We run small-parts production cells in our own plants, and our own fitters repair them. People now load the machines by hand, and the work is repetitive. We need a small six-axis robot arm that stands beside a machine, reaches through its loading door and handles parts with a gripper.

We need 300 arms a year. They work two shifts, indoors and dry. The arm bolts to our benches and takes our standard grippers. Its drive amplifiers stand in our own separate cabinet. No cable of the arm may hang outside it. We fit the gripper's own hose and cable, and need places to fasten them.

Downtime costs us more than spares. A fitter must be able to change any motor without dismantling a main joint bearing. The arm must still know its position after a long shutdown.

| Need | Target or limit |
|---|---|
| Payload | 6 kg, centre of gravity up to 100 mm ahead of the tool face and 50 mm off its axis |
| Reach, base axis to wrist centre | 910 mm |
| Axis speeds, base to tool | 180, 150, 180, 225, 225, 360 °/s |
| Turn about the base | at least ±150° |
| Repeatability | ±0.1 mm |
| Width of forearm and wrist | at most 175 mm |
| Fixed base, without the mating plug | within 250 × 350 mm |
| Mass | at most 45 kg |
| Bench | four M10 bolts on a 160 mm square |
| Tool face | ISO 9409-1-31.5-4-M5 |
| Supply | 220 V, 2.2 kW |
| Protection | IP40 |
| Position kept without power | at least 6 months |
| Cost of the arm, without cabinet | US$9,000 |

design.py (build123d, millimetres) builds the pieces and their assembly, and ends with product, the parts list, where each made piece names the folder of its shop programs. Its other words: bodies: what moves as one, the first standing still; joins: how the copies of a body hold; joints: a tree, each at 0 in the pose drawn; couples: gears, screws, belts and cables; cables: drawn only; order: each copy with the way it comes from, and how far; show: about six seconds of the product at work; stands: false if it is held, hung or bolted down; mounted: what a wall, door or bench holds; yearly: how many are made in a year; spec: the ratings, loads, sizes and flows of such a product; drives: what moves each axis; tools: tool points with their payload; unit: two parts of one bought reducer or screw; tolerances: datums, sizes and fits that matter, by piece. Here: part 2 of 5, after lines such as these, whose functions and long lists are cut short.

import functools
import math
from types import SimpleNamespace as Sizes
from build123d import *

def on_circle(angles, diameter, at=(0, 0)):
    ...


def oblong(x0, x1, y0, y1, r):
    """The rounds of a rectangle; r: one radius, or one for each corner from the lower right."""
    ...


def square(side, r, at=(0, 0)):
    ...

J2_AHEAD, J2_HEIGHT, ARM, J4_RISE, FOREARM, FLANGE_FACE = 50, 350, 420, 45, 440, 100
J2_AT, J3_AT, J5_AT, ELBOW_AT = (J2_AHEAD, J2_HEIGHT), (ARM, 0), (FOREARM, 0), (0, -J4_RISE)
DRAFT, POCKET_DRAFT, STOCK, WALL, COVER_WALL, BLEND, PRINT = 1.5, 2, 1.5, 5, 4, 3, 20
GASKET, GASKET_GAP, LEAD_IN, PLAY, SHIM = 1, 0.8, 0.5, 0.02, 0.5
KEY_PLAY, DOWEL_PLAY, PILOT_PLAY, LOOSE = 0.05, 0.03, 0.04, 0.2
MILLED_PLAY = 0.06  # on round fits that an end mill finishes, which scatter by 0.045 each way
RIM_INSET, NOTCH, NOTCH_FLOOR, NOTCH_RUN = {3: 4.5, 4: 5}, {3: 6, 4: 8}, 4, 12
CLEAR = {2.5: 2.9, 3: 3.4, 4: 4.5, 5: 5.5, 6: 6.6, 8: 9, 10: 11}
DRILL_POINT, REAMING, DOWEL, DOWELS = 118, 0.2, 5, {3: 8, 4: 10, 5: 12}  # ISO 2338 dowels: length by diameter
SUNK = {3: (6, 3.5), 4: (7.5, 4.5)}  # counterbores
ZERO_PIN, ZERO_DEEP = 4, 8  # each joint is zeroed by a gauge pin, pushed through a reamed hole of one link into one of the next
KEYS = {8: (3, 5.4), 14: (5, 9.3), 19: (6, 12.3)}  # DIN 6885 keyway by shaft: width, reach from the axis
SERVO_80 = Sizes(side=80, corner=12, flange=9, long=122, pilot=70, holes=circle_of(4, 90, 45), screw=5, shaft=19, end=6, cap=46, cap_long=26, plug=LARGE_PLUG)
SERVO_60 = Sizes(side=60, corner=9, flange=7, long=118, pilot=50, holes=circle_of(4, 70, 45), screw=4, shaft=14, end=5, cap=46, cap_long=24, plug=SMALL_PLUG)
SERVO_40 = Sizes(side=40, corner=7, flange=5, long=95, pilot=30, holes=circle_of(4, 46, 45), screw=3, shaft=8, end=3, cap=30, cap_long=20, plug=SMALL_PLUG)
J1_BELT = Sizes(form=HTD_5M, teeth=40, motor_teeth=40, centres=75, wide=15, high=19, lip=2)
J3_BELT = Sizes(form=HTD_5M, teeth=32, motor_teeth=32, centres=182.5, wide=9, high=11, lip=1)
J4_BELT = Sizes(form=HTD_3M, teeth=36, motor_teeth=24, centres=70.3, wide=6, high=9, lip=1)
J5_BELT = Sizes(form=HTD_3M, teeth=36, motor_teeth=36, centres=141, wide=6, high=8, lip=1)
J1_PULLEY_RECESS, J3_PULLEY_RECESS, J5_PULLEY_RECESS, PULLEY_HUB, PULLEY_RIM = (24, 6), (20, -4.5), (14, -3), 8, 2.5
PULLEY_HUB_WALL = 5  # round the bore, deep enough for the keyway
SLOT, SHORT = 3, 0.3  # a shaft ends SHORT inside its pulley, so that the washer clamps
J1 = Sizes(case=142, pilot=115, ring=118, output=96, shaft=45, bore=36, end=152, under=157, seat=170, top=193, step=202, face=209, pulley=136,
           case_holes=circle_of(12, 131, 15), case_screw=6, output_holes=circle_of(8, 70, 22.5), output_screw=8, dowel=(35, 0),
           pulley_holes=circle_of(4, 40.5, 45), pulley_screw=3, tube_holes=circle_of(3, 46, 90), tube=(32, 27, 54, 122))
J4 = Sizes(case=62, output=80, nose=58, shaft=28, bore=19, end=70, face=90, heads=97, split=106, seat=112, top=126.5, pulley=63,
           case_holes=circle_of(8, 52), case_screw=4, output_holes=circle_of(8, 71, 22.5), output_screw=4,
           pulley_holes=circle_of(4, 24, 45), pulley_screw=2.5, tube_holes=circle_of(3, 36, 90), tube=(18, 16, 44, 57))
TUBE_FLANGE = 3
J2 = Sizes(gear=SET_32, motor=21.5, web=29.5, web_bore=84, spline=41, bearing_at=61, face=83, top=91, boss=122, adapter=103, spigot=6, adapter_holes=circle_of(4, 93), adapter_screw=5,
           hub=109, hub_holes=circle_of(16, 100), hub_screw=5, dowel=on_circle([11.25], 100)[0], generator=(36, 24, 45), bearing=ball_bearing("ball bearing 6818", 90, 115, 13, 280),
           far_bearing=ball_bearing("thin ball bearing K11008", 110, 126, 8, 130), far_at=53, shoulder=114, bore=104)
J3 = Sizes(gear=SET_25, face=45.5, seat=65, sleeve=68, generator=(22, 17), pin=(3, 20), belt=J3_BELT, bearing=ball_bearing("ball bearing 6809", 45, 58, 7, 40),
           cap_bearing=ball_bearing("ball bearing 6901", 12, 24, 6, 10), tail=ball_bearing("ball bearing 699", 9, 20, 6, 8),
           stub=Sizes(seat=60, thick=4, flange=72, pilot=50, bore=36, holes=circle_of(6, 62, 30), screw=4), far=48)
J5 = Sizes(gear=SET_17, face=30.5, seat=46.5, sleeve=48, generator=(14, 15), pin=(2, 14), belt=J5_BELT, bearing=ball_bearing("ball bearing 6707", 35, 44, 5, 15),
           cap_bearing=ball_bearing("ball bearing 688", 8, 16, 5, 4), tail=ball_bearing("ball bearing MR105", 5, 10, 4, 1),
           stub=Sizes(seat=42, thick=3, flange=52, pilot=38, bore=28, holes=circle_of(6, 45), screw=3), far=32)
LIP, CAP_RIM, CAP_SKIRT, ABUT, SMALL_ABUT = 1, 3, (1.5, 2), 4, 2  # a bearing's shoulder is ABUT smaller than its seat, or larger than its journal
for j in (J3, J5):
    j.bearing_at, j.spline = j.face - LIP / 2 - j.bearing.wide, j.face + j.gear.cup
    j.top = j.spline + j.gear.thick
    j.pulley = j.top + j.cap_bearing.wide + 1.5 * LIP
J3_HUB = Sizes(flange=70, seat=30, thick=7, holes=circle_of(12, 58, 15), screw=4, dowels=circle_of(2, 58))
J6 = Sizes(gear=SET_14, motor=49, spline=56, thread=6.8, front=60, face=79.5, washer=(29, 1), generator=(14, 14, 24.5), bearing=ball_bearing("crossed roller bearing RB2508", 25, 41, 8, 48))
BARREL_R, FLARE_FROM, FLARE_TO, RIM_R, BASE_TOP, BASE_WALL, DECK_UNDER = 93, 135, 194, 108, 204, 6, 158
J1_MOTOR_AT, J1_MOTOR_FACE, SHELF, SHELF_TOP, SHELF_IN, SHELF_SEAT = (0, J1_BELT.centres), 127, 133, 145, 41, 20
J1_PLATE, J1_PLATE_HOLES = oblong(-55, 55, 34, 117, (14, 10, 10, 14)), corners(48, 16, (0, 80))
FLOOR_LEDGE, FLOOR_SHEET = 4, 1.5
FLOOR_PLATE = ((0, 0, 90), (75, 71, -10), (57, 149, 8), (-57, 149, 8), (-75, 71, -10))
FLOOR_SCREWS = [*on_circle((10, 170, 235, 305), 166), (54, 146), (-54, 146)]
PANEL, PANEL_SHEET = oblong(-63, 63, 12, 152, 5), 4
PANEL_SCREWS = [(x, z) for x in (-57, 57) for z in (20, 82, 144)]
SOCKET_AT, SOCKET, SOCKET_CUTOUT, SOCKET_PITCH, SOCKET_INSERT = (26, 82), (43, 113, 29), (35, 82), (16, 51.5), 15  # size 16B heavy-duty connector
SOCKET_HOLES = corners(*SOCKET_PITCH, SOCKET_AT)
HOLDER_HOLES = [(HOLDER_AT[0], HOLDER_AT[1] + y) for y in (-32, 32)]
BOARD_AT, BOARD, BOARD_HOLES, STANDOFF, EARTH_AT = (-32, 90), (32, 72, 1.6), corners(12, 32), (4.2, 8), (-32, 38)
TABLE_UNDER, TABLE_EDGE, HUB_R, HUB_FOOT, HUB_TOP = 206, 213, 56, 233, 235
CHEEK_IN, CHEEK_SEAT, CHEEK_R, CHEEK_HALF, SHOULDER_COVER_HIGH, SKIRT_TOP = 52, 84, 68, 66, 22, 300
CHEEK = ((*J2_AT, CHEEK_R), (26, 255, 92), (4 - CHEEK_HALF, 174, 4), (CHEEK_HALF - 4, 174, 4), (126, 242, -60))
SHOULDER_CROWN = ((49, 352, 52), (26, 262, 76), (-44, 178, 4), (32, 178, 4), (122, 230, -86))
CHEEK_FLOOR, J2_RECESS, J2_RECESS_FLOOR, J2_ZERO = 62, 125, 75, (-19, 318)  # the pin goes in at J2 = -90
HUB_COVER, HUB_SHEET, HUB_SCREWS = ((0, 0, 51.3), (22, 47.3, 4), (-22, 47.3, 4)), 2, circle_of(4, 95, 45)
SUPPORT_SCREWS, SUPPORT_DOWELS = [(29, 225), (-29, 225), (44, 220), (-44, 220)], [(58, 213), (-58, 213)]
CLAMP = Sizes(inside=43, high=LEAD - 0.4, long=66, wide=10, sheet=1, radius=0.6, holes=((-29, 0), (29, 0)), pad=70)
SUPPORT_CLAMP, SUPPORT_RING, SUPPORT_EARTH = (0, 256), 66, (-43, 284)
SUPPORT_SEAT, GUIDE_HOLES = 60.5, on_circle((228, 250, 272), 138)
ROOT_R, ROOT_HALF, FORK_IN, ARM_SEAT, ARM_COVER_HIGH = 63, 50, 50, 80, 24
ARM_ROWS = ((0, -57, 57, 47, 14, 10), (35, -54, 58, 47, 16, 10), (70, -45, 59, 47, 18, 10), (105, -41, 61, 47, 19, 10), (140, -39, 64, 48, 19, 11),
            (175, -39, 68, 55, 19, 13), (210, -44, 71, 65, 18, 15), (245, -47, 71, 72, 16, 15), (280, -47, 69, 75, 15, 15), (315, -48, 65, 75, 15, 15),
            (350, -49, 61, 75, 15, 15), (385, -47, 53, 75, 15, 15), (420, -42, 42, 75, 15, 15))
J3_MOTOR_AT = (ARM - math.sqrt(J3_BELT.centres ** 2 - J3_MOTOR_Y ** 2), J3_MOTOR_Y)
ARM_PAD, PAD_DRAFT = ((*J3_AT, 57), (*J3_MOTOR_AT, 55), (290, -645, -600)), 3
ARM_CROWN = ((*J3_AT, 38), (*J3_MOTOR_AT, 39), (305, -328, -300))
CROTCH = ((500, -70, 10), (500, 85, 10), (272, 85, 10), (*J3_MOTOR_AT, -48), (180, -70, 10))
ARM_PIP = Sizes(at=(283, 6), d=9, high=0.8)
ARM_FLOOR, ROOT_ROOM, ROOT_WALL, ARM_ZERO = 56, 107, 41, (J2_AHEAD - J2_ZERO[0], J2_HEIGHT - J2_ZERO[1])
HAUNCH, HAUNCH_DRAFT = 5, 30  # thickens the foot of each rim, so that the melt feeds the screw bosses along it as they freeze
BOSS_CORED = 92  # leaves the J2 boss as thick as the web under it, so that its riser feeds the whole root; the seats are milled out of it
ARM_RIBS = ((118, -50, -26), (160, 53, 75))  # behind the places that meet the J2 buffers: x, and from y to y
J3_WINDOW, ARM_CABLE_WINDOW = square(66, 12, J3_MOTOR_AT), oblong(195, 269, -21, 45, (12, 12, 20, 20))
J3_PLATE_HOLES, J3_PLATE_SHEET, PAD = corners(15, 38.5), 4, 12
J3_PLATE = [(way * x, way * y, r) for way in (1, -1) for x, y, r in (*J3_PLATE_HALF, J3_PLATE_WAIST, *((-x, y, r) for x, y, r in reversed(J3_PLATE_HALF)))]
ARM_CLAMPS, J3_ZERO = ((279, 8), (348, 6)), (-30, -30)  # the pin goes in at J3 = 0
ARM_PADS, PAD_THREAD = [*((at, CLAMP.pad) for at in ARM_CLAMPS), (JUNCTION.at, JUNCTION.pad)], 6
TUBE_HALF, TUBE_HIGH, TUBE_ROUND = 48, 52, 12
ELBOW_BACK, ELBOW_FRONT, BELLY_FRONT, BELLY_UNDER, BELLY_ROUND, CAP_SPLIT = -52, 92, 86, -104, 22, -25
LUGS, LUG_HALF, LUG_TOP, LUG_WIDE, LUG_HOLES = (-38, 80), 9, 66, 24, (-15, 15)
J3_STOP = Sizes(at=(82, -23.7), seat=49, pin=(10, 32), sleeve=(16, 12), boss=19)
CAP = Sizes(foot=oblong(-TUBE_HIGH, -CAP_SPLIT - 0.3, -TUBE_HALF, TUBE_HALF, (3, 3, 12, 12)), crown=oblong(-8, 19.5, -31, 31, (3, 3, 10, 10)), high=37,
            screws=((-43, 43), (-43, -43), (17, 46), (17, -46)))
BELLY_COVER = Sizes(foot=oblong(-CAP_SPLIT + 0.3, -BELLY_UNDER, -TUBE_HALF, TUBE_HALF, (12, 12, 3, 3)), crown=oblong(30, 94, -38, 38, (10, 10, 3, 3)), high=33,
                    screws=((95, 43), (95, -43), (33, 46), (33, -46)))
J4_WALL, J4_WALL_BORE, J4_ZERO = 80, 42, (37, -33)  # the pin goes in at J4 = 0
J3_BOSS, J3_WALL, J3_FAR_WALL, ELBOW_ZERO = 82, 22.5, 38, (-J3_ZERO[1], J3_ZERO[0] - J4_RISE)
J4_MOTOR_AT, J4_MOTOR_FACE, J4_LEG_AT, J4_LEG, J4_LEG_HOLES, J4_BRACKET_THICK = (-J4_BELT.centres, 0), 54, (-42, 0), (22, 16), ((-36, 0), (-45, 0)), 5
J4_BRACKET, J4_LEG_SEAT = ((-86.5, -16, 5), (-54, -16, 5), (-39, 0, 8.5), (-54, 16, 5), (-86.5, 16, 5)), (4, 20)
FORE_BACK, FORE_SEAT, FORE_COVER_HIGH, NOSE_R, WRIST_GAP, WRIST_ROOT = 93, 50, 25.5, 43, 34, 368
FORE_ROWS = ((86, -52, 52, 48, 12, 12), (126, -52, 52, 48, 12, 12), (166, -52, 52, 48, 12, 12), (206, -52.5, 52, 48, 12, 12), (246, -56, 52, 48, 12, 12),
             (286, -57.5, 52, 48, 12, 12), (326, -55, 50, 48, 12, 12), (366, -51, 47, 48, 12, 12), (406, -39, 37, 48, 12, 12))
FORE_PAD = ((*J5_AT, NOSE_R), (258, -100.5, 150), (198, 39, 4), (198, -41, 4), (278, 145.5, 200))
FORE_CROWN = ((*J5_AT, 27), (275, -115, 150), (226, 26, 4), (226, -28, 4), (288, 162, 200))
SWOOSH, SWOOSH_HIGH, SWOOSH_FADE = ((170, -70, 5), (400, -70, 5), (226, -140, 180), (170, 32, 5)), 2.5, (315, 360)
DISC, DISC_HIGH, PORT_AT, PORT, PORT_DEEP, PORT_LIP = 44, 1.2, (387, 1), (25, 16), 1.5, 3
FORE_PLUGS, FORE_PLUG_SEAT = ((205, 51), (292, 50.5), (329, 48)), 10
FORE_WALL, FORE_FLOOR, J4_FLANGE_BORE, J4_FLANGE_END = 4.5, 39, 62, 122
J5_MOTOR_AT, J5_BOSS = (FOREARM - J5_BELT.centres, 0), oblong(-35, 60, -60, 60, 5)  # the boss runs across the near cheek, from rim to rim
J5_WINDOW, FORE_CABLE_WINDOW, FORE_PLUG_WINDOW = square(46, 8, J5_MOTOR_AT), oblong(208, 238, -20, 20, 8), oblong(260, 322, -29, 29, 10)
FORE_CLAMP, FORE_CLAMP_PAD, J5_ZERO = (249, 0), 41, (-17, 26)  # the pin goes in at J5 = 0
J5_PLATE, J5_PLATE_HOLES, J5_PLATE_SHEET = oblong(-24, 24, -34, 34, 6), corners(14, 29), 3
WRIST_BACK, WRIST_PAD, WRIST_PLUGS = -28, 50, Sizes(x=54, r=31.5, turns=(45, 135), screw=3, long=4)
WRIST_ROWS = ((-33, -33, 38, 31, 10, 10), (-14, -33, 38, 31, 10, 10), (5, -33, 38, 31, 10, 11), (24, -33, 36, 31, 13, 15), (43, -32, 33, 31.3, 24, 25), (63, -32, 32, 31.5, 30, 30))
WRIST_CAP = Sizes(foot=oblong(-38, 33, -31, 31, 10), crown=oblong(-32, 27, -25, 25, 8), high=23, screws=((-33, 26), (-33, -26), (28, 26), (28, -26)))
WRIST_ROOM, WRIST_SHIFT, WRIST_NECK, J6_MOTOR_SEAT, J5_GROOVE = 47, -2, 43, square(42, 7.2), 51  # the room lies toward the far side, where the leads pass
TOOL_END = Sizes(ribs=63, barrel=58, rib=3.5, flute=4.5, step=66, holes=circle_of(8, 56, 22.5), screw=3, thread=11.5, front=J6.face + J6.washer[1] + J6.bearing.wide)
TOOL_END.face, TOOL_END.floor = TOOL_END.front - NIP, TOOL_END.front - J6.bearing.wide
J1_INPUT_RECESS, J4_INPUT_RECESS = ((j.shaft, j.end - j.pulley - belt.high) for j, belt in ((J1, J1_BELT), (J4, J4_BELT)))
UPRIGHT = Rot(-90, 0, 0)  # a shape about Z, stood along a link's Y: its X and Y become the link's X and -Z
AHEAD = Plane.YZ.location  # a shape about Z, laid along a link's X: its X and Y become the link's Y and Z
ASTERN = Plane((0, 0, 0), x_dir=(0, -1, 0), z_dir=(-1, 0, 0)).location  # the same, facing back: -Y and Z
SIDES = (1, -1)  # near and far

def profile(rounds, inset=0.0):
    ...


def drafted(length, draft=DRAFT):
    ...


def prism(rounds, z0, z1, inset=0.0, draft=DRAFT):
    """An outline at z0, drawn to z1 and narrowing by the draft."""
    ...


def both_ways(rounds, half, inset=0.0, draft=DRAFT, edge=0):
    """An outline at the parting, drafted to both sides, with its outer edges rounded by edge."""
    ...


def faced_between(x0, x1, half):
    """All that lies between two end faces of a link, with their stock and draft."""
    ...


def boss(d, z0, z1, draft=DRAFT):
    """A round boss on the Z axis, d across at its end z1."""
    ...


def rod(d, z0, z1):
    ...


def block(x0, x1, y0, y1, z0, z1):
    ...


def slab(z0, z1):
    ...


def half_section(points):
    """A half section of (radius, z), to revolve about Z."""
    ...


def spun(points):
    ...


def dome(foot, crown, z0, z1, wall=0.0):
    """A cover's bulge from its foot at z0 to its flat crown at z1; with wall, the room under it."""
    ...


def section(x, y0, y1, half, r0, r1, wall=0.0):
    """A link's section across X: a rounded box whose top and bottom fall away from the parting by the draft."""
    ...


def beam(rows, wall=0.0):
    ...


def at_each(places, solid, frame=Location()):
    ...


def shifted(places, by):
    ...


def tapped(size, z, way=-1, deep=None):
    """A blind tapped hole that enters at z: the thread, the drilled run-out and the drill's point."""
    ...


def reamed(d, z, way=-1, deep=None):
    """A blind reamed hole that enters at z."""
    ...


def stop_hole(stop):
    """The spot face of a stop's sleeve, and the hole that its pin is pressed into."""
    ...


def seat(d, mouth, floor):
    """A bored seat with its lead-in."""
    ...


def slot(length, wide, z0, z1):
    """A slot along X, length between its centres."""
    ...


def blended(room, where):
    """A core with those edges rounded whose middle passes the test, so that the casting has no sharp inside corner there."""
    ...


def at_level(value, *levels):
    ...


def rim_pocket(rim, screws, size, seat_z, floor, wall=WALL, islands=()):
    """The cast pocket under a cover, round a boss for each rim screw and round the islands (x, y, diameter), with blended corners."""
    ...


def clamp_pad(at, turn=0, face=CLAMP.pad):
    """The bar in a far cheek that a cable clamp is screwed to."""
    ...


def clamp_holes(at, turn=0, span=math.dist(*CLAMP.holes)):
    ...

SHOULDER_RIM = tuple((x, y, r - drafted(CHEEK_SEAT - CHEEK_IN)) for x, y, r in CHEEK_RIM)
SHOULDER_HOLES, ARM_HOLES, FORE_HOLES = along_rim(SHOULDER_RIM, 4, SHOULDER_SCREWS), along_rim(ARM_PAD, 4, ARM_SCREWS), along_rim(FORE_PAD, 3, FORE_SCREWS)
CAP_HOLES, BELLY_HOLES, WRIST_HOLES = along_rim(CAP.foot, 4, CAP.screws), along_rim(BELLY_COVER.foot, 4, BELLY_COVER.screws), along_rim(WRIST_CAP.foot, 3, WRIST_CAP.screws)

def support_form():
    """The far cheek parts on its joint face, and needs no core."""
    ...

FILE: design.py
def make_support_cheek():
    with BuildPart() as cheek:
        add(support_form())
        # inner side: joint face, dowels, bearing seat and zero pin
        add([slab(-CHEEK_IN, 0), Pos(*J2_AT) * seat(J2.far_bearing.outer + MILLED_PLAY, -CHEEK_IN, -J2.far_at - J2.far_bearing.wide - SHIM)], mode=Mode.SUBTRACT)
        add([Pos(*J2_AT) * rod(J2.shoulder + 2, -CHEEK_IN, -SUPPORT_RING - 2), Pos(*J2_ZERO) * rod(ZERO_PIN, -CHEEK_IN, -SUPPORT_RING)], mode=Mode.SUBTRACT)
        add(at_each(SUPPORT_DOWELS, reamed(DOWEL + DOWEL_PLAY, -CHEEK_IN)) + at_each(SUPPORT_SCREWS, rod(CLEAR[6], 0, -CHEEK_FLOOR - 1)), mode=Mode.SUBTRACT)
        # outer side: cover seat, spot faces, clamp pad, earth point and pads of the cable guide
        add([slab(-200, -CHEEK_SEAT), Pos(*SUPPORT_CLAMP) * slot(CLAMP.long, 14, -CLAMP.pad, -CLAMP.pad - 3)], mode=Mode.SUBTRACT)
        add(at_each([SUPPORT_EARTH], rod(PAD, -CLAMP.pad, -CLAMP.pad - 3) + tapped(4, -CLAMP.pad, 1)), mode=Mode.SUBTRACT)
        add(at_each(SUPPORT_SCREWS, rod(12, -SUPPORT_SEAT, -CHEEK_FLOOR - 1)), mode=Mode.SUBTRACT)
        add(at_each(SHOULDER_HOLES, tapped(4, -CHEEK_SEAT, 1)) + at_each(clamp_holes(SUPPORT_CLAMP), tapped(3, -CLAMP.pad, 1)), mode=Mode.SUBTRACT)
        add(at_each(GUIDE_HOLES, rod(PAD, -SUPPORT_RING, -SUPPORT_RING - 3) + tapped(3, -SUPPORT_RING, 1), Pos(*J2_AT)), mode=Mode.SUBTRACT)
    return cheek.part


# ---------------------------------------------------------------- upper arm

def ribbed_pad(at, face):
    """Two screw bosses in the far cheek and a rib between them, no thicker than the wall that feeds it."""
    floor, top, (x0, _), (x1, _) = 1 - ARM_FLOOR, -face - STOCK, *CLAMP.holes
    rib = prism(oblong(x0, x1, -WALL / 2, WALL / 2, 2), floor, top)
    return Pos(*at) * Rot(0, 0, 90) * rib.fuse(*at_each(CLAMP.holes, boss(PAD - 3, floor, top)))


def arm_form():
    top, boss_top = ARM_SEAT + STOCK, J2.bearing_at + J2.bearing.wide + STOCK
    with BuildPart() as form:
        add(beam(ARM_ROWS))
        add([boss(2 * (ROOT_R - drafted(ROOT_HALF + STOCK)), 0, side * (ROOT_HALF + STOCK)) for side in SIDES])
        add([boss(J2.shoulder + 2 * STOCK, -ROOT_HALF, -J2.far_at - J2.far_bearing.wide - STOCK), boss(J2.boss, ROOT_HALF, boss_top, 1.1)])
        add([prism(ARM_PAD, side * ARM_SEAT / 2, side * top, -drafted(ARM_SEAT / 2, PAD_DRAFT), PAD_DRAFT) for side in SIDES])
        mouth = top + 2 * STOCK
        near, far = (rim_pocket(ARM_PAD, ARM_HOLES, 4, side * ARM_SEAT, side * ARM_FLOOR)
                     & prism(ARM_PAD, side * mouth, side * FORK_IN, WALL + HAUNCH - drafted(mouth - ARM_FLOOR, HAUNCH_DRAFT), HAUNCH_DRAFT) for side in SIDES)
        near = near.cut(Pos(*J3_AT) * boss(J3.gear.case + 24, FORK_IN, J3.seat + STOCK), *at_each(shifted(J3_PLATE_HOLES, J3_MOTOR_AT), boss(PAD - 2, FORK_IN, J3.seat + STOCK)))
        far = far.cut(Pos(*J3_AT) * boss(J3.gear.case + 24, -FORK_IN, -J3.stub.seat - STOCK), *[ribbed_pad(at, face) for at, face in ARM_PADS])
        add([near, far], mode=Mode.SUBTRACT)
        add([Pos(*J3_AT) * boss(J3.sleeve - 4, ARM_SEAT, FORK_IN - 1), Pos(*J3_AT) * boss(J3.stub.pilot - 5, -ARM_SEAT, 1 - FORK_IN)], mode=Mode.SUBTRACT)
    return form.part


def arm_fork():
    return both_ways(CROTCH, FORK_IN)


def arm_prints():
    return [rod(J2.web_bore - 4, 0, J2.spline + PRINT), boss(BOSS_CORED, J2.spline + STOCK, J2.bearing_at + J2.bearing.wide + PRINT), boss(J2.bore - 5, 0, -ROOT_HALF - 1.5 * PRINT),
            prism(J3_WINDOW, FORK_IN - WALL, ARM_FLOOR + PRINT), prism(ARM_CABLE_WINDOW, WALL - FORK_IN, -ARM_FLOOR - PRINT)]


def arm_core():
    half = ARM_FLOOR - WALL
    with BuildPart() as core:
        add(blended(beam(ARM_ROWS[:10], WALL) & slab(-half, half), lambda p: at_level(abs(p.Z), half) and not at_level(p.X, ARM_ROWS[9][0])))
        add([both_ways(CROTCH, ARM_FLOOR, -WALL), rod(2 * ROOT_R, J2.web - STOCK, ARM_SEAT)], mode=Mode.SUBTRACT)
        add([*(block(x - WALL / 2, x + WALL / 2, y0, y1, -half, half) for x, y0, y1 in ARM_RIBS), Pos(*ARM_ZERO) * boss(PAD, -half, 2 * WALL + 3 - ROOT_HALF, 10)], mode=Mode.SUBTRACT)
        add(rod(ROOT_ROOM, -ROOT_WALL, J2.web - STOCK))
        add(arm_prints())
    return core.part


def make_upper_arm():
    boss_top, bearing_end, r, bore = J2.bearing_at + J2.bearing.wide, -J2.far_at - J2.far_bearing.wide, (J2.far_bearing.bore - MILLED_PLAY) / 2, J2.bore / 2
    with BuildPart() as arm:
        add(arm_form())
        add([arm_fork(), arm_core()], mode=Mode.SUBTRACT)
        # near side: cover seat, J2 boss with the seats of bearing, circular spline and motor, seat of the J3 sleeve, pads of the motor plate
        add([slab(ARM_SEAT, 200), rod(2 * ROOT_R + 6, ROOT_HALF, ARM_SEAT) - rod(J2.boss, 0, boss_top)], mode=Mode.SUBTRACT)
        add([seat(J2.bearing.outer + MILLED_PLAY, boss_top, J2.bearing_at), seat(J2.gear.case + MILLED_PLAY, J2.bearing_at, J2.spline), rod(J2.web_bore, J2.web - 2, J2.spline + 1)], mode=Mode.SUBTRACT)
        add(at_each(J2.gear.case_holes, rod(J2.gear.case_screw, J2.web - 2, J2.spline + 1)) + at_each(J2.adapter_holes, rod(J2.adapter_screw, J2.web - 2, J2.spline + 1)), mode=Mode.SUBTRACT)
        add(Pos(*J3_AT) * (rod(J3.gear.case + 1, J3.seat, J3.seat + 3) + seat(J3.sleeve, J3.seat, FORK_IN - 1)), mode=Mode.SUBTRACT)
        add(at_each(shifted(J3_PLATE_HOLES, J3_MOTOR_AT), rod(PAD, J3.seat, J3.seat + 3) + rod(4, ARM_FLOOR - WALL - 1, J3.seat + 1)), mode=Mode.SUBTRACT)
        add(at_each(shifted(J3.gear.case_holes, J3_AT), rod(J3.gear.case_screw, FORK_IN - 1, J3.seat + 1)), mode=Mode.SUBTRACT)
        add(at_each(ARM_HOLES, tapped(4, ARM_SEAT)), mode=Mode.SUBTRACT)
        # far side: cover seat, J2 journal, face of the J2 adapter, seat of the J3 stub, pads of clamps and sockets, zero pins
        journal = spun([(bore, 0), (J2.shoulder / 2, 0), (J2.shoulder / 2, -J2.far_at), (r, -J2.far_at), (r, bearing_end + LEAD_IN), (r - LEAD_IN, bearing_end), (bore, bearing_end)])
        add([slab(-200, -ARM_SEAT), rod(2 * ROOT_R + 6, -ROOT_HALF, -ARM_SEAT) - journal, seat(J2.bore, bearing_end, J2.web)], mode=Mode.SUBTRACT)
        add(seat(J2.web_bore, J2.web, J2.spline + 1), mode=Mode.SUBTRACT)
        add(Pos(*J3_AT) * (rod(J3.stub.flange + 1, -J3.stub.seat, -J3.stub.seat - 3) + seat(J3.stub.pilot, -J3.stub.seat, 1 - FORK_IN)), mode=Mode.SUBTRACT)
        add(at_each(shifted(J3.stub.holes, J3_AT), rod(J3.stub.screw, 1 - FORK_IN, -J3.stub.seat - 1)), mode=Mode.SUBTRACT)
        add([Pos(*at) * Rot(0, 0, 90) * slot(CLAMP.long, 14, -pad, -pad - 3) for at, pad in ARM_PADS], mode=Mode.SUBTRACT)
        add([hole for at, pad in ARM_PADS for hole in at_each(clamp_holes(at, 90), tapped(3, -pad, 1, PAD_THREAD))], mode=Mode.SUBTRACT)
        add(at_each(ARM_HOLES, tapped(4, -ARM_SEAT, 1)), mode=Mode.SUBTRACT)
        add([Pos(*ARM_ZERO) * reamed(ZERO_PIN, -ROOT_HALF, 1, ZERO_DEEP), Pos(*J3_AT) * Pos(*J3_ZERO) * rod(ZERO_PIN, 1 - FORK_IN, -J3.seat)], mode=Mode.SUBTRACT)
    return arm.part


# ---------------------------------------------------------------- elbow housing

def elbow_form():
    with BuildPart() as form:
        extrude(Face(section(ELBOW_BACK - 5, -TUBE_HIGH, TUBE_HIGH, TUBE_HALF, TUBE_ROUND, TUBE_ROUND)), ELBOW_FRONT - ELBOW_BACK + 10, dir=(1, 0, 0))
        add(both_ways(oblong(ELBOW_BACK - 30, BELLY_FRONT, BELLY_UNDER, 0, BELLY_ROUND), TUBE_HALF, edge=TUBE_ROUND))
        add(faced_between(ELBOW_BACK, ELBOW_FRONT, TUBE_HALF), mode=Mode.INTERSECT)
        add([both_ways(oblong(x - LUG_HALF, x + LUG_HALF, TUBE_HIGH - 4, LUG_TOP + STOCK + drafted(LUG_WIDE), 3), LUG_WIDE, edge=2) for x in LUGS])
        add(Pos(*J3_STOP.at) * boss(J3_STOP.boss, TUBE_HALF - 1, J3_STOP.seat + STOCK, 5))
        add(Pos(*ELBOW_AT) * boss(J3_HUB.flange - 2 * STOCK - 1, TUBE_HALF + 1, J3_HUB.seat + STOCK), mode=Mode.SUBTRACT)
    return form.part


def elbow_room():
    """The room with its prints at the back, the front and the far side."""
    with BuildPart() as room:
        add(both_ways(oblong(ELBOW_BACK - 1.5 * PRINT, J4_WALL - STOCK, BELLY_UNDER + WALL, TUBE_HIGH - WALL, (15, 9, 9, 9)), TUBE_HALF - WALL, edge=TUBE_ROUND - WALL))
        add(AHEAD * spun([(0, J4_WALL - WALL), (J4_WALL_BORE / 2 - 2, J4_WALL - WALL), (J4_WALL_BORE / 2 - 2, ELBOW_FRONT + PRINT), (0, ELBOW_FRONT + PRINT + 3)]))
        add(Pos(*ELBOW_AT) * boss(J3.bearing.outer - ABUT - 5, 0, -TUBE_HALF - PRINT))
    return room.part


def elbow_core():
    with BuildPart() as core:
        add(elbow_room())
        add(Pos(*ELBOW_AT) * boss(J3_BOSS, TUBE_HALF, J3_WALL), mode=Mode.SUBTRACT)
        add(Pos(*ELBOW_AT) * (boss(J3.bearing.outer + 2 * WALL + 2, -TUBE_HALF, -J3_FAR_WALL, 20) - boss(J3.bearing.outer - ABUT - 5, 0, -TUBE_HALF - PRINT)), mode=Mode.SUBTRACT)
        fillet([edge for edge in core.edges() if at_level(abs((edge @ 0.5).Z), TUBE_HALF - WALL) and math.dist(tuple(edge @ 0.5)[:2], ELBOW_AT) < J3_BOSS / 2 + 2], BLEND - 1)
        add([Pos(*J3_STOP.at) * boss(J3_STOP.boss, TUBE_HALF, J3_WALL), Pos(*ELBOW_ZERO) * boss(PAD - 2, -TUBE_HALF, 2 - J3_FAR_WALL, 10)], mode=Mode.SUBTRACT)
        add(at_each(CAP_HOLES + BELLY_HOLES, rod(11, -ELBOW_BACK - 15, -ELBOW_BACK + STOCK), ASTERN), mode=Mode.SUBTRACT)
    return core.part


def make_elbow_housing():
    with BuildPart() as elbow:
        add(elbow_form())
        add(elbow_core(), mode=Mode.SUBTRACT)
        # front: pilot, screw ring and screw seat of the J4 reducer, threads of the motor bracket, zero pin
        add([AHEAD * slab(ELBOW_FRONT, 200), AHEAD * seat(J4.case, ELBOW_FRONT, J4.face), AHEAD * rod(J4_WALL_BORE, J4_WALL - 5, ELBOW_FRONT), AHEAD * rod(J4.case, J4_WALL - WALL, J4_WALL)], mode=Mode.SUBTRACT)
        add(at_each(J4.case_holes, rod(CLEAR[J4.case_screw], J4_WALL - 2, ELBOW_FRONT), AHEAD) + at_each(J4_LEG_HOLES, rod(4, J4_WALL - 5, ELBOW_FRONT + 1), AHEAD), mode=Mode.SUBTRACT)
        add(AHEAD * Pos(*J4_ZERO) * rod(ZERO_PIN, J4_WALL - 5, ELBOW_FRONT + 1), mode=Mode.SUBTRACT)
        # back: cover seat, and the seat of the motor bracket inside the front wall
        add([ASTERN * slab(-ELBOW_BACK, 200), AHEAD * Pos(*J4_LEG_AT) * slot(*J4_LEG_SEAT, J4_WALL - 5, J4_WALL)], mode=Mode.SUBTRACT)
        add(at_each(CAP_HOLES + BELLY_HOLES, tapped(4, -ELBOW_BACK), ASTERN), mode=Mode.SUBTRACT)
        # near side: seat, screw ring and dowels of the J3 hub, stop
        add([Pos(*ELBOW_AT) * seat(J3_HUB.flange, TUBE_HALF, J3_HUB.seat), stop_hole(J3_STOP)], mode=Mode.SUBTRACT)
        add([hole for places, d in ((J3_HUB.holes, J3_HUB.screw), (J3_HUB.dowels, DOWEL)) for hole in at_each(places, rod(d, J3_WALL - 1, J3_HUB.seat + 1), Pos(*ELBOW_AT))], mode=Mode.SUBTRACT)
        # far side: bearing seat and zero pin
        add(Pos(*ELBOW_AT) * (seat(J3.bearing.seat, -TUBE_HALF, J3.bearing.wide - J3.far) + rod(J3.bearing.outer - ABUT, -TUBE_HALF, 1 - J3_FAR_WALL)), mode=Mode.SUBTRACT)
        add(Pos(*ELBOW_ZERO) * reamed(ZERO_PIN, -TUBE_HALF, 1), mode=Mode.SUBTRACT)
        # top: lugs for the user's equipment
        add(UPRIGHT * slab(LUG_TOP, 200), mode=Mode.SUBTRACT)
        add(at_each([(x, z) for x in LUGS for z in LUG_HOLES], tapped(5, LUG_TOP), UPRIGHT), mode=Mode.SUBTRACT)
    return elbow.part


# ---------------------------------------------------------------- forearm

def forearm_form():
    with BuildPart() as form:
        add(beam(FORE_ROWS))
        add(faced_between(FORE_BACK, 600, TUBE_HALF), mode=Mode.INTERSECT)
        add([prism(FORE_PAD, side * (WRIST_GAP - 4), side * (FORE_SEAT + STOCK), -drafted(FORE_SEAT - WRIST_GAP + 4)) for side in SIDES])
        near, far = (rim_pocket(FORE_PAD, FORE_HOLES, 3, side * FORE_SEAT, side * FORE_FLOOR, FORE_WALL) for side in SIDES)
        near = near.cut(Pos(*J5_AT) * prism(J5_BOSS, WRIST_GAP, J5.seat + STOCK), *at_each(shifted(J5_PLATE_HOLES, J5_MOTOR_AT), boss(PAD - 3, WRIST_GAP, J5.seat + STOCK)))
        far = far.cut(Pos(*J5_AT) * boss(J5.gear.case + 20, -WRIST_GAP, -J5.stub.seat - STOCK), clamp_pad(FORE_CLAMP, 90, FORE_CLAMP_PAD))
        add([near, far], mode=Mode.SUBTRACT)
        add([Pos(*J5_AT) * boss(J5.sleeve - 4, FORE_SEAT, WRIST_GAP - 1), Pos(*J5_AT) * boss(J5.stub.pilot - 5, -FORE_SEAT, 1 - WRIST_GAP)], mode=Mode.SUBTRACT)
    return form.part


def forearm_fork():
    return both_ways(oblong(WRIST_ROOT, FOREARM + NOSE_R + PRINT, -70, 66, 8), WRIST_GAP)


def forearm_prints():
    rear = spun([(0, FORE_BACK - PRINT - 4), (J4.output / 2 - 2, FORE_BACK - PRINT), (J4.output / 2 - 2, J4.seat - STOCK), (0, J4.seat - STOCK)])
    return [AHEAD * rear, prism(J5_WINDOW, WRIST_GAP - WALL, FORE_FLOOR + PRINT),
            *(prism(window, WALL - WRIST_GAP, -FORE_FLOOR - PRINT) for window in (FORE_CABLE_WINDOW, FORE_PLUG_WINDOW))]


def forearm_core():
    pad_from = FORE_PAD[2][0] - FORE_PAD[2][2]
    with BuildPart() as core:
        add(beam(FORE_ROWS, FORE_WALL))
        add(block(J4_FLANGE_END, WRIST_ROOT - WALL, -100, 100, -100, 100), mode=Mode.INTERSECT)
        add([block(pad_from, 600, -100, 100, side * WRIST_GAP, side * 100) for side in SIDES], mode=Mode.SUBTRACT)
        fillet([edge for edge in core.edges() if at_level((edge @ 0.5).X, J4_FLANGE_END) or at_level(abs((edge @ 0.5).Z), WRIST_GAP) and edge.length > 2 * TUBE_HIGH], BLEND - 1)
        add([AHEAD * rod(J4_FLANGE_BORE, J4.seat - 5, J4_FLANGE_END + 1), *forearm_prints()])
    return core.part


def make_forearm():
    with BuildPart() as forearm:
        add(forearm_form())
        add([forearm_fork(), forearm_core()], mode=Mode.SUBTRACT)
        # back: seat of the J4 reducer, zero pin
        add([AHEAD * slab(0, FORE_BACK), AHEAD * seat(J4.output, FORE_BACK, J4.seat), AHEAD * Pos(*J4_ZERO) * reamed(ZERO_PIN, FORE_BACK, 1)], mode=Mode.SUBTRACT)
        add(at_each(J4.output_holes, rod(J4.output_screw, J4.seat - 1, J4_FLANGE_END + 1), AHEAD), mode=Mode.SUBTRACT)
        # near side: cover seat, seat of the J5 sleeve, pads of the motor plate
        add([slab(FORE_SEAT, 200), Pos(*J5_AT) * (rod(J5.gear.case + 1, J5.seat, J5.seat + 3) + seat(J5.sleeve, J5.seat, WRIST_GAP - 1))], mode=Mode.SUBTRACT)
        add(at_each(shifted(J5_PLATE_HOLES, J5_MOTOR_AT), rod(PAD, J5.seat, J5.seat + 3) + rod(3, WRIST_GAP - 1, J5.seat + 1)), mode=Mode.SUBTRACT)
        add(at_each(shifted(J5.gear.case_holes, J5_AT), rod(J5.gear.case_screw, WRIST_GAP - 1, J5.seat + 1)), mode=Mode.SUBTRACT)
        add(at_each(FORE_HOLES, tapped(3, FORE_SEAT)), mode=Mode.SUBTRACT)
        # far side: cover seat, seat of the J5 stub, zero pin, clamp pad
        add([slab(-200, -FORE_SEAT), Pos(*J5_AT) * (rod(J5.stub.flange + 1, -J5.stub.seat, -J5.stub.seat - 3) + seat(J5.stub.pilot, -J5.stub.seat, 1 - WRIST_GAP))], mode=Mode.SUBTRACT)
        add([hole for places, d in ((J5.stub.holes, J5.stub.screw), ([J5_ZERO], ZERO_PIN)) for hole in at_each(places, rod(d, 1 - WRIST_GAP, -J5.seat), Pos(*J5_AT))], mode=Mode.SUBTRACT)
        add(Pos(*FORE_CLAMP) * Rot(0, 0, 90) * slot(CLAMP.long, 14, -FORE_CLAMP_PAD, -FORE_CLAMP_PAD - 3), mode=Mode.SUBTRACT)
        add(at_each(FORE_HOLES, tapped(3, -FORE_SEAT, 1)) + at_each(clamp_holes(FORE_CLAMP, 90), rod(3, 1 - WRIST_GAP, -FORE_CLAMP_PAD - 1)), mode=Mode.SUBTRACT)
        # top: plugged holes for the user's equipment
        add([UPRIGHT * Pos(x, 0) * (rod(FORE_PLUG_SEAT, y, y + 3) + rod(4, y - 8, y + 1)) for x, y in FORE_PLUGS], mode=Mode.SUBTRACT)
    return forearm.part


# ---------------------------------------------------------------- wrist body

WRIST_PLUG_PLACES = [AHEAD * Pos(0, 0, WRIST_PLUGS.x) * Rot(0, 0, turn) * Rot(0, 90, 0) for turn in WRIST_PLUGS.turns]


def wrist_form():
    with BuildPart() as form:
        add(beam(WRIST_ROWS))
        add(faced_between(WRIST_BACK, J6.front, J5.far), mode=Mode.INTERSECT)
        add([boss(J5.bearing.bore + WALL, WRIST_ROOM / 2, J5.far), boss(WRIST_PAD, -WRIST_ROOM / 2, -J5.far - STOCK)])
    return form.part


def wrist_core():
    with BuildPart() as core:
        add(Pos(0, 0, WRIST_SHIFT) * both_ways(oblong(WRIST_BACK - 1.2 * PRINT, J5_GROOVE / 2, -WRIST_ROOM / 2, WRIST_ROOM / 2, 7), WRIST_ROOM / 2, edge=5))
        add(AHEAD * prism(square(WRIST_NECK, 5), 0, J6.motor - STOCK, draft=0))
        add(AHEAD * spun([(0, 0), (SERVO_40.pilot / 2 - 2, 0), (SERVO_40.pilot / 2 - 2, J6.front + PRINT), (0, J6.front + PRINT + 3)]))
        add(boss(J5.bearing.outer - ABUT - 5, 0, -J5.far - PRINT))
    return core.part


def make_wrist_body():
    gear, r, floor, tail, room = J5.gear, (J5.bearing.bore - MILLED_PLAY) / 2, J5.bearing_at - LIP / 2, J5.face - J5.tail.wide / 2, WRIST_ROOM / 2 + WRIST_SHIFT
    with BuildPart() as wrist:
        add(wrist_form())
        add(wrist_core(), mode=Mode.SUBTRACT)
        # front: seat of the J6 circular spline, pilot of the motor, their screws and those of the tool end; the grease holes open into two counterbores
        add([AHEAD * slab(J6.front, 200), AHEAD * seat(J6.gear.case, J6.front, J6.spline), AHEAD * rod(SERVO_40.pilot, J6.motor - 3, J6.front)], mode=Mode.SUBTRACT)
        add(at_each(SERVO_40.holes, rod(CLEAR[3], J6.motor - 3, J6.spline) + rod(SUNK[3][0], J6.spline - SUNK[3][1], J6.front + 1), AHEAD), mode=Mode.SUBTRACT)
        add(at_each(J6.gear.case_holes, tapped(J6.gear.case_screw, J6.spline, deep=J6.thread), AHEAD), mode=Mode.SUBTRACT)
        add(at_each(TOOL_END.holes, tapped(TOOL_END.screw, J6.front, deep=TOOL_END.thread), AHEAD), mode=Mode.SUBTRACT)
        add([place * rod(WRIST_PLUGS.screw, math.hypot(*SERVO_40.holes[0]), WRIST_PLUGS.r + 2) for place in WRIST_PLUG_PLACES], mode=Mode.SUBTRACT)
        # back: cover seat and motor seat
        add([ASTERN * slab(-WRIST_BACK, 200), AHEAD * prism(J6_MOTOR_SEAT, J6.motor - 3, J6.motor, draft=0)], mode=Mode.SUBTRACT)
        add(at_each(WRIST_HOLES, tapped(3, -WRIST_BACK), ASTERN), mode=Mode.SUBTRACT)
        # near side: journal in a groove for the sleeve, seat of the tail bearing, screws and dowels of the J5 flexspline
        add(spun([(0, J5.face), (r - LEAD_IN, J5.face), (r, J5.face - LEAD_IN), (r, J5.bearing_at), (r + LIP, J5.bearing_at), (r + LIP, floor), (J5_GROOVE / 2, floor),
                  (J5_GROOVE / 2, WRIST_GAP), (0, WRIST_GAP)]), mode=Mode.SUBTRACT)
        add([seat(J5.tail.seat, J5.face, tail), rod(J5.tail.outer - 2, tail - LIP, J5.face)], mode=Mode.SUBTRACT)
        add(at_each(gear.boss_holes, rod(gear.boss_screw, room - 1, J5.face + 1)) + at_each(gear.pin_holes, reamed(gear.pin + DOWEL_PLAY, J5.face)), mode=Mode.SUBTRACT)
        # far side: bearing seat and zero pin
        add([slab(-200, -J5.far), seat(J5.bearing.seat, -J5.far, J5.bearing.wide - J5.far), rod(J5.bearing.outer - ABUT, -J5.far, room - WRIST_ROOM + 1)], mode=Mode.SUBTRACT)
        add(Pos(*J5_ZERO) * reamed(ZERO_PIN, -J5.far, 1), mode=Mode.SUBTRACT)
    return wrist.part


# ---------------------------------------------------------------- covers and gaskets; a cover's rim lies on Z = 0

def plain_bulge(foot, crown, high):
    return lambda wall: dome(foot, crown, -STOCK, high, wall)


def shoulder_bulge(wall):
    """The shoulder cover's dome, with the skirt that carries the round of the table up into it."""
    rim, lift = RIM_R - wall, Pos(0, 0, -CHEEK_SEAT - GASKET_GAP) * UPRIGHT
    foot = tuple((x, y, r - drafted(CHEEK_SEAT - CHEEK_IN)) for x, y, r in CHEEK)
    with BuildPart() as bulge:
        add(dome(foot, SHOULDER_CROWN, -STOCK, SHOULDER_COVER_HIGH, wall))
        add(lift * spun([(0, TABLE_UNDER - 9), (rim + 1, TABLE_UNDER - 9), (rim + 1, TABLE_EDGE - 6), (rim - 11, SKIRT_TOP), (0, SKIRT_TOP)]) & prism(foot, 1, 30, wall + 8, 10))
        add(lift * spun([(rim, 150), (200, 150), (200, SKIRT_TOP), (rim + 38, SKIRT_TOP), (rim, TABLE_EDGE)]), mode=Mode.SUBTRACT)
        if not wall:  # pads under the screws where the flank falls away
            add(at_each(SHOULDER_HOLES[3:6], boss(NOTCH[4] + 1, -STOCK, NOTCH_FLOOR)))
        add(prism(oblong(-150, 150, TABLE_UNDER + 0.8 + wall, 450, 5), -STOCK, 40), mode=Mode.INTERSECT)
    return bulge.part


def arm_bulge(wall):
    with BuildPart() as bulge:
        add(dome(ARM_PAD, ARM_CROWN, -STOCK, ARM_COVER_HIGH, wall))
        if not wall:
            add(Pos(*ARM_PIP.at) * boss(ARM_PIP.d, ARM_COVER_HIGH - 1, ARM_COVER_HIGH + ARM_PIP.high, 20))
    return bulge.part


def forearm_bulge(wall):
    """The forearm cover's dome, stepped down ahead of its sweeping crease, which fades out before the port."""
    step, fall = FORE_COVER_HIGH - wall, math.degrees(math.atan2(SWOOSH_HIGH, SWOOSH_FADE[1] - SWOOSH_FADE[0]))
    field = prism(SWOOSH, step, step + SWOOSH_HIGH + 0.5, wall / 8, 55) - Pos(SWOOSH_FADE[1], 0, step) * Rot(0, fall, 0) * block(-100, 100, -100, 100, 0, 20)
    with BuildPart() as bulge:
        add(dome(FORE_PAD, FORE_CROWN, -STOCK, FORE_COVER_HIGH + SWOOSH_HIGH, wall))
        add(slab(step, 60) - field, mode=Mode.SUBTRACT)
        add(Pos(*J5_AT) * boss(DISC - wall, step - 1, step + DISC_HIGH, 20))
    return bulge.part


COVERS = {"shoulder": Sizes(bulge=shoulder_bulge, rim=SHOULDER_RIM, holes=SHOULDER_HOLES, screw=4),
          "arm": Sizes(bulge=arm_bulge, rim=ARM_PAD, holes=ARM_HOLES, screw=4),
          "forearm": Sizes(bulge=forearm_bulge, rim=FORE_PAD, holes=FORE_HOLES, screw=3),
          **{name: Sizes(bulge=plain_bulge(cap.foot, cap.crown, cap.high), rim=cap.foot, holes=holes, screw=screw)
             for name, cap, holes, screw in (("elbow", CAP, CAP_HOLES, 4), ("belly", BELLY_COVER, BELLY_HOLES, 4), ("wrist", WRIST_CAP, WRIST_HOLES, 3))}}


def cover_room(name):
    """The room under a cover, with a boss behind each screw."""
    c = COVERS[name]
    return c.bulge(COVER_WALL).cut(*at_each(c.holes, boss(NOTCH[c.screw] + 5, 60, -2 * STOCK)))


@functools.cache
def cover(name):
    """A cast shell with its rim faced, and a hole and an open notch for each screw."""
    c = COVERS[name]
    notch = Pos(NOTCH_RUN / 2, 0) * slot(NOTCH_RUN, NOTCH[c.screw], NOTCH_FLOOR, 60)
    with BuildPart() as shell:
        add(c.bulge(0))
        add(cover_room(name), mode=Mode.SUBTRACT)
        add(slab(-10, 0), mode=Mode.SUBTRACT)
        add([Pos(x, y) * Rot(0, 0, way) * notch for x, y, way in c.holes], mode=Mode.SUBTRACT)
        add(at_each(c.holes, rod(CLEAR[c.screw], -1, NOTCH_FLOOR + 1)), mode=Mode.SUBTRACT)
    return shell.part


def make_shoulder_cover():
    return cover("shoulder")


def make_arm_cover():
    return cover("arm")

@functools.cache
def make_forearm_cover():
    with BuildPart() as ported:
        add(cover("forearm"))
        with BuildSketch(Plane.XY.offset(FORE_COVER_HIGH - PORT_DEEP)), Locations(PORT_AT):
            SlotOverall(*PORT)
        extrude(amount=5, mode=Mode.SUBTRACT)
        with BuildSketch(), Locations(PORT_AT):
            SlotOverall(PORT[0] - 2 * PORT_LIP, PORT[1] - 2 * PORT_LIP)
        extrude(amount=FORE_COVER_HIGH, mode=Mode.SUBTRACT)
    return ported.part


def far_side(part):
    with BuildPart() as mirrored:
        add(mirror(part, Plane.XY, mode=Mode.PRIVATE))
    return mirrored.part


def make_far_shoulder_cover():
    return far_side(make_shoulder_cover())


def make_far_arm_cover():
    return far_side(make_arm_cover())


def make_far_forearm_cover():
    return far_side(make_forearm_cover())


def make_elbow_cap():
    return cover("elbow")


def make_belly_cover():
    return cover("belly")


def make_wrist_cap():
    return cover("wrist")


def gasket(rim, windows, holes, size):
    with BuildPart() as flat:
        with BuildSketch():
            add(profile(rim))
            add([profile(window, RIM_INSET[size]) for window in windows], mode=Mode.SUBTRACT)
            with Locations([hole[:2] for hole in holes]):
                Circle(RIM_INSET[size] + 0.7)
                Circle(CLEAR[size] / 2, mode=Mode.SUBTRACT)
            add(profile(rim), mode=Mode.INTERSECT)
        extrude(amount=GASKET)
    return flat.part


def make_shoulder_gasket():
    return gasket(SHOULDER_RIM, [SHOULDER_RIM], SHOULDER_HOLES, 4)


def make_arm_gasket():
    return gasket(ARM_PAD, [ARM_PAD], ARM_HOLES, 4)


def make_forearm_gasket():
    return gasket(FORE_PAD, [FORE_PAD], FORE_HOLES, 3)


def make_elbow_gasket():
    return gasket(oblong(-TUBE_HIGH, -BELLY_UNDER, -TUBE_HALF, TUBE_HALF, TUBE_ROUND), [CAP.foot, BELLY_COVER.foot], CAP_HOLES + BELLY_HOLES, 4)


def make_wrist_gasket():
    return gasket(WRIST_CAP.foot, [WRIST_CAP.foot], WRIST_HOLES, 3)


# ---------------------------------------------------------------- plates

def make_floor_plate():
    with BuildPart() as plate:
        with BuildSketch():
            add(profile(FLOOR_PLATE, 0.5))
            with Locations(FLOOR_SCREWS):
                Circle(CLEAR[4] / 2, mode=Mode.SUBTRACT)
        extrude(amount=FLOOR_SHEET)
    return plate.part


def make_connector_plate():
    with BuildPart() as plate:
        with BuildSketch():
            add(profile(PANEL))
            with Locations(SOCKET_AT):
                RectangleRounded(*SOCKET_CUTOUT, 2, mode=Mode.SUBTRACT)
            for places, d in ((PANEL_SCREWS, CLEAR[4]), ([*SOCKET_HOLES, EARTH_AT], 4), (HOLDER_HOLES, 3), (shifted(BOARD_HOLES, BOARD_AT), STANDOFF[0])):
                with Locations(places):
                    Circle(d / 2, mode=Mode.SUBTRACT)
        extrude(amount=PANEL_SHEET)
    return plate.part


def make_access_cover():
    with BuildPart() as cover:
        with BuildSketch():
            add(profile(HUB_COVER))
            with Locations(HUB_SCREWS):
                Circle(CLEAR[3] / 2, mode=Mode.SUBTRACT)
        extrude(amount=HUB_SHEET)
    return cover.part


def motor_plate(rounds, thick, servo, motor_at, slots, size, turn=0):
    """A plate that carries a motor; its slots set the belt's tension."""
    with BuildPart() as plate:
        with BuildSketch():
            add(profile(rounds))
            with Locations(motor_at):
                Circle(servo.pilot / 2 + 0.15, mode=Mode.SUBTRACT)
                with Locations(servo.holes):
                    Circle(CLEAR[servo.screw] / 2, mode=Mode.SUBTRACT)
            with Locations(slots):
                SlotCenterToCenter(SLOT, CLEAR[size], turn, mode=Mode.SUBTRACT)
        extrude(amount=thick)
    return plate.part


def make_j1_motor_plate():
    return motor_plate(J1_PLATE, SHELF - J1_MOTOR_FACE, SERVO_80, J1_MOTOR_AT, J1_PLATE_HOLES, 5, 90)


def make_j3_motor_plate():
    return motor_plate(J3_PLATE, J3_PLATE_SHEET, SERVO_60, (0, 0), J3_PLATE_HOLES, 4)


def make_j5_motor_plate():
    return motor_plate(J5_PLATE, J5_PLATE_SHEET, SERVO_40, (0, 0), J5_PLATE_HOLES, 3)


def make_j4_motor_bracket():
    """A motor plate on one leg, which stands inside the belt."""
    high = J4_WALL - J4_MOTOR_FACE
    with BuildPart() as bracket:
        with BuildSketch():
            add(profile(J4_BRACKET))
        extrude(amount=J4_BRACKET_THICK)
        with BuildSketch(), Locations(J4_LEG_AT):
            SlotOverall(*J4_LEG)
        extrude(amount=high)
        with BuildSketch():
            with Locations(J4_LEG_HOLES):
                SlotCenterToCenter(SLOT - 1, CLEAR[4])
            with Locations(J4_MOTOR_AT):
                Circle((SERVO_40.pilot + MILLED_PLAY) / 2)
                with Locations(SERVO_40.holes):
                    Circle(CLEAR[SERVO_40.screw] / 2)
        extrude(amount=high, mode=Mode.SUBTRACT)
    return bracket.part


def make_cable_clamp():
    """A saddle that squeezes the leads by a tenth against its pad."""
    t, r, half = CLAMP.sheet, CLAMP.radius, CLAMP.inside / 2
    with BuildPart() as clamp:
        with BuildSketch(Plane.XZ) as strip:
            Polygon((CLAMP.long / 2, 0), (CLAMP.long / 2, t), (half + t, t), (half + t, CLAMP.high + t), (-half - t, CLAMP.high + t), (-half - t, t),
                    (-CLAMP.long / 2, t), (-CLAMP.long / 2, 0), (-half, 0), (-half, CLAMP.high), (half, CLAMP.high), (half, 0), align=None)
            for x, y, radius in ((half, 0, r + t), (half + t, t, r), (half, CLAMP.high, r), (half + t, CLAMP.high + t, r + t)):
                fillet([v for v in strip.vertices() if math.dist((abs(v.X), v.Y), (x, y)) < 0.01], radius)
        extrude(amount=CLAMP.wide / 2, both=True)
        with Locations(CLAMP.holes):
            Hole(CLEAR[3] / 2)
    return clamp.part


# ---------------------------------------------------------------- turned pieces

def turned(points, *cuts):
    with BuildPart() as piece:
        revolve(half_section(points), Axis.Z)
        for cut in cuts:
            add(cut, mode=Mode.SUBTRACT)
    return piece.part


def ring(bore, outside, z0, z1, *cuts):
    return turned([(bore / 2, z0), (outside / 2, z0), (outside / 2, z1), (bore / 2, z1)], *cuts)


def eased(r, z, inward, along):
    """The two points of a lead-in at the corner r, z: on the end face, then on the round face."""
    return [(r + inward * LEAD_IN, z), (r, z + along * LEAD_IN)]


def cross_hole(d, z):
    return Pos(0, 0, z) * AHEAD * rod(d, -30, 30)


def keyway(bore, z0, z1):
    return block(0, KEYS[bore][1], -KEYS[bore][0] / 2, KEYS[bore][0] / 2, z0, z1)


def outside_radius(form, teeth):
    return teeth * form.pitch / math.tau - form.line


def groove(form, teeth, turn=0):
    """The rounds of one HTD groove: a round root, flared flanks, and a radius on the tip to each side."""
    r, half = outside_radius(form, teeth), form.groove / 2
    root, tips = r - form.deep + half, r - form.tip
    aside = form.flank + math.degrees(math.asin((half + form.tip - root * math.sin(math.radians(form.flank))) / tips))
    before, after = on_circle((turn - aside, turn + aside), 2 * tips)
    return [(*before, form.tip), (*on_circle([turn], 2 * root)[0], -half), (*after, form.tip)]


def grooves(form, teeth, z0, z1):
    """What is cut from a pulley's rim."""
    toothed = [spot for k in range(teeth) for spot in groove(form, teeth, 360 * k / teeth)]
    return rod(2 * outside_radius(form, teeth) + 1, z0, z1) - prism(toothed, z0, z1, draft=0)


def pulley_rim(belt, teeth, z=0):
    """Half section of flange and rim, from the flange's face at z."""
    r = outside_radius(belt.form, teeth)
    flange = round(r + PULLEY_RIM)
    return [(flange, z), (flange, z + belt.lip), (r, z + belt.lip), (r, z + belt.high)]


def pulley_section(belt, teeth, bore, recess=None, hub=0):
    """Half sections of a pulley with its flange on Z = 0, outside and inside, each from the flange; recess: diameter and depth, negative at the flange's end."""
    top, r = belt.high + hub, bore / 2
    outside = pulley_rim(belt, teeth) + ([(r + PULLEY_HUB_WALL, belt.high), (r + PULLEY_HUB_WALL, top)] if hub else [])
    low = [*eased(recess[0] / 2, 0, 1, 1), (recess[0] / 2, -recess[1]), (r, -recess[1])] if recess and recess[1] < 0 else eased(r, 0, 1, 1)
    high = [(r, top - recess[1]), (recess[0] / 2, top - recess[1]), (recess[0] / 2, top)] if recess and recess[1] > 0 else eased(r, top, 1, -1)[::-1]
    return outside, low + high


PULLEYS = {  # belt, teeth, bore, recess, hub; and the reducer whose hollow shaft it is screwed to, if it isn't keyed
    "J1 motor pulley": ((J1_BELT, J1_BELT.motor_teeth, SERVO_80.shaft, J1_PULLEY_RECESS), None),
    "J1 input pulley": ((J1_BELT, J1_BELT.teeth, J1.tube[0] + 1, J1_INPUT_RECESS), J1),
    "J3 pulley": ((J3_BELT, J3_BELT.motor_teeth, SERVO_60.shaft, J3_PULLEY_RECESS, PULLEY_HUB), None),
    "J4 motor pulley": ((J4_BELT, J4_BELT.motor_teeth, SERVO_40.shaft), None),
    "J4 input pulley": ((J4_BELT, J4_BELT.teeth, J4.tube[0] + 1, J4_INPUT_RECESS), J4),
    "Small pulley": ((J5_BELT, J5_BELT.motor_teeth, SERVO_40.shaft, J5_PULLEY_RECESS, PULLEY_HUB), None)}


def pulley(name):
    (belt, teeth, bore, *_), unit = PULLEYS[name]
    outside, inside = pulley_section(*PULLEYS[name][0])
    fixing = at_each(unit.pulley_holes, rod(CLEAR[unit.pulley_screw], 0, belt.high)) if unit else keyway(bore, 0, belt.high + PULLEY_HUB)
    return turned(outside + inside[::-1], grooves(belt.form, teeth, belt.lip, belt.high), fixing)


def make_j1_motor_pulley():
    return pulley("J1 motor pulley")


def make_j1_input_pulley():
    return pulley("J1 input pulley")


def make_j3_pulley():
    return pulley("J3 pulley")


def make_j4_motor_pulley():
    return pulley("J4 motor pulley")


def make_j4_input_pulley():
    return pulley("J4 input pulley")


def make_small_pulley():
    return pulley("Small pulley")


def tube_section(joint, flange_at):
    outer, bore, flange, end = joint.tube
    long = flange_at - end
    return ([(outer / 2, -long), (outer / 2, 0), (flange / 2, 0), (flange / 2, TUBE_FLANGE)],
            [*eased(bore / 2, -long, 1, 1), (bore / 2, TUBE_FLANGE - 1), (bore / 2 + 1, TUBE_FLANGE)])


def cable_tube(joint, flange_at):
    """Keeps the harness off the fast hollow input shaft; its flange lies on Z = 0."""
    outside, inside = tube_section(joint, flange_at)
    return turned(outside + inside[::-1], at_each(joint.tube_holes, rod(CLEAR[3], 0, TUBE_FLANGE)))


def make_j1_cable_tube():
    return cable_tube(J1, J1.face)


def make_j4_cable_tube():
    return cable_tube(J4, J4.top)


# The pieces of J2, J3 and J5 are drawn at their stations along the joint's axis. Half sections come as outside and inside, both from the lower end

def stub_section(j):
    s, r, pilot = j.stub, (j.bearing.bore - PLAY) / 2, (j.stub.pilot - PLAY) / 2
    back, shoulder, end = -s.seat - s.thick, -j.far - SHIM, j.bearing.wide - j.far
    outside = [(s.flange / 2, back), (s.flange / 2, -s.seat), (pilot, -s.seat), *eased(pilot, shoulder, -1, -1)[::-1], (r, shoulder), *eased(r, end, -1, -1)[::-1]]
    return outside, [*eased(s.bore / 2, back, 1, 1), *eased(s.bore / 2, end, 1, -1)[::-1]]


def stub(j):
    outside, inside = stub_section(j)
    return turned(outside + inside[::-1], at_each(j.stub.holes, rod(CLEAR[j.stub.screw], -j.stub.seat - j.stub.thick, -j.stub.seat)))


def make_j3_stub():
    return stub(J3)


def make_j5_stub():
    return stub(J5)


def sleeve_section(j):
    gear, r, seat_r, lip = j.gear, (j.sleeve - PILOT_PLAY) / 2, j.bearing.seat / 2, j.bearing_at + j.bearing.wide
    floor, spigot, shoulder = j.spline - gear.spigot[1], (gear.spigot[0] + PLAY) / 2, (j.bearing.outer - ABUT) / 2
    outside = [*eased(r, j.bearing_at, -1, 1), (r, j.seat), (gear.case / 2, j.seat), (gear.case / 2, j.spline)]
    return outside, [*eased(seat_r, j.bearing_at, 1, 1), (seat_r, lip), (shoulder, lip), (shoulder, lip + LIP), (gear.room / 2, lip + LIP), (gear.room / 2, floor), (spigot, floor),
                     *eased(spigot, j.spline, 1, -1)[::-1]]


def sleeve(j):
    outside, inside = sleeve_section(j)
    return turned(outside + inside[::-1], at_each(j.gear.case_holes, rod(CLEAR[j.gear.case_screw], j.seat, j.spline)))


def make_j3_sleeve():
    return sleeve(J3)


def make_j5_sleeve():
    return sleeve(J5)


def cap_section(j):
    b, skirt, seat_r, r = j.cap_bearing, (j.gear.case + PLAY) / 2, j.cap_bearing.seat / 2, j.gear.case / 2 + CAP_SKIRT[0]
    low, rim, lip, hub = j.top - CAP_SKIRT[1], j.top + CAP_RIM, j.top + b.wide, b.outer / 2 + CAP_RIM
    outside = [(r, low), (r, rim), (hub, rim), (hub, lip + LIP)]
    return outside, [*eased(skirt, low, 1, 1), (skirt, j.top), *eased(seat_r, j.top, 1, 1), (seat_r, lip), ((b.outer - SMALL_ABUT) / 2, lip), ((b.outer - SMALL_ABUT) / 2, lip + LIP)]
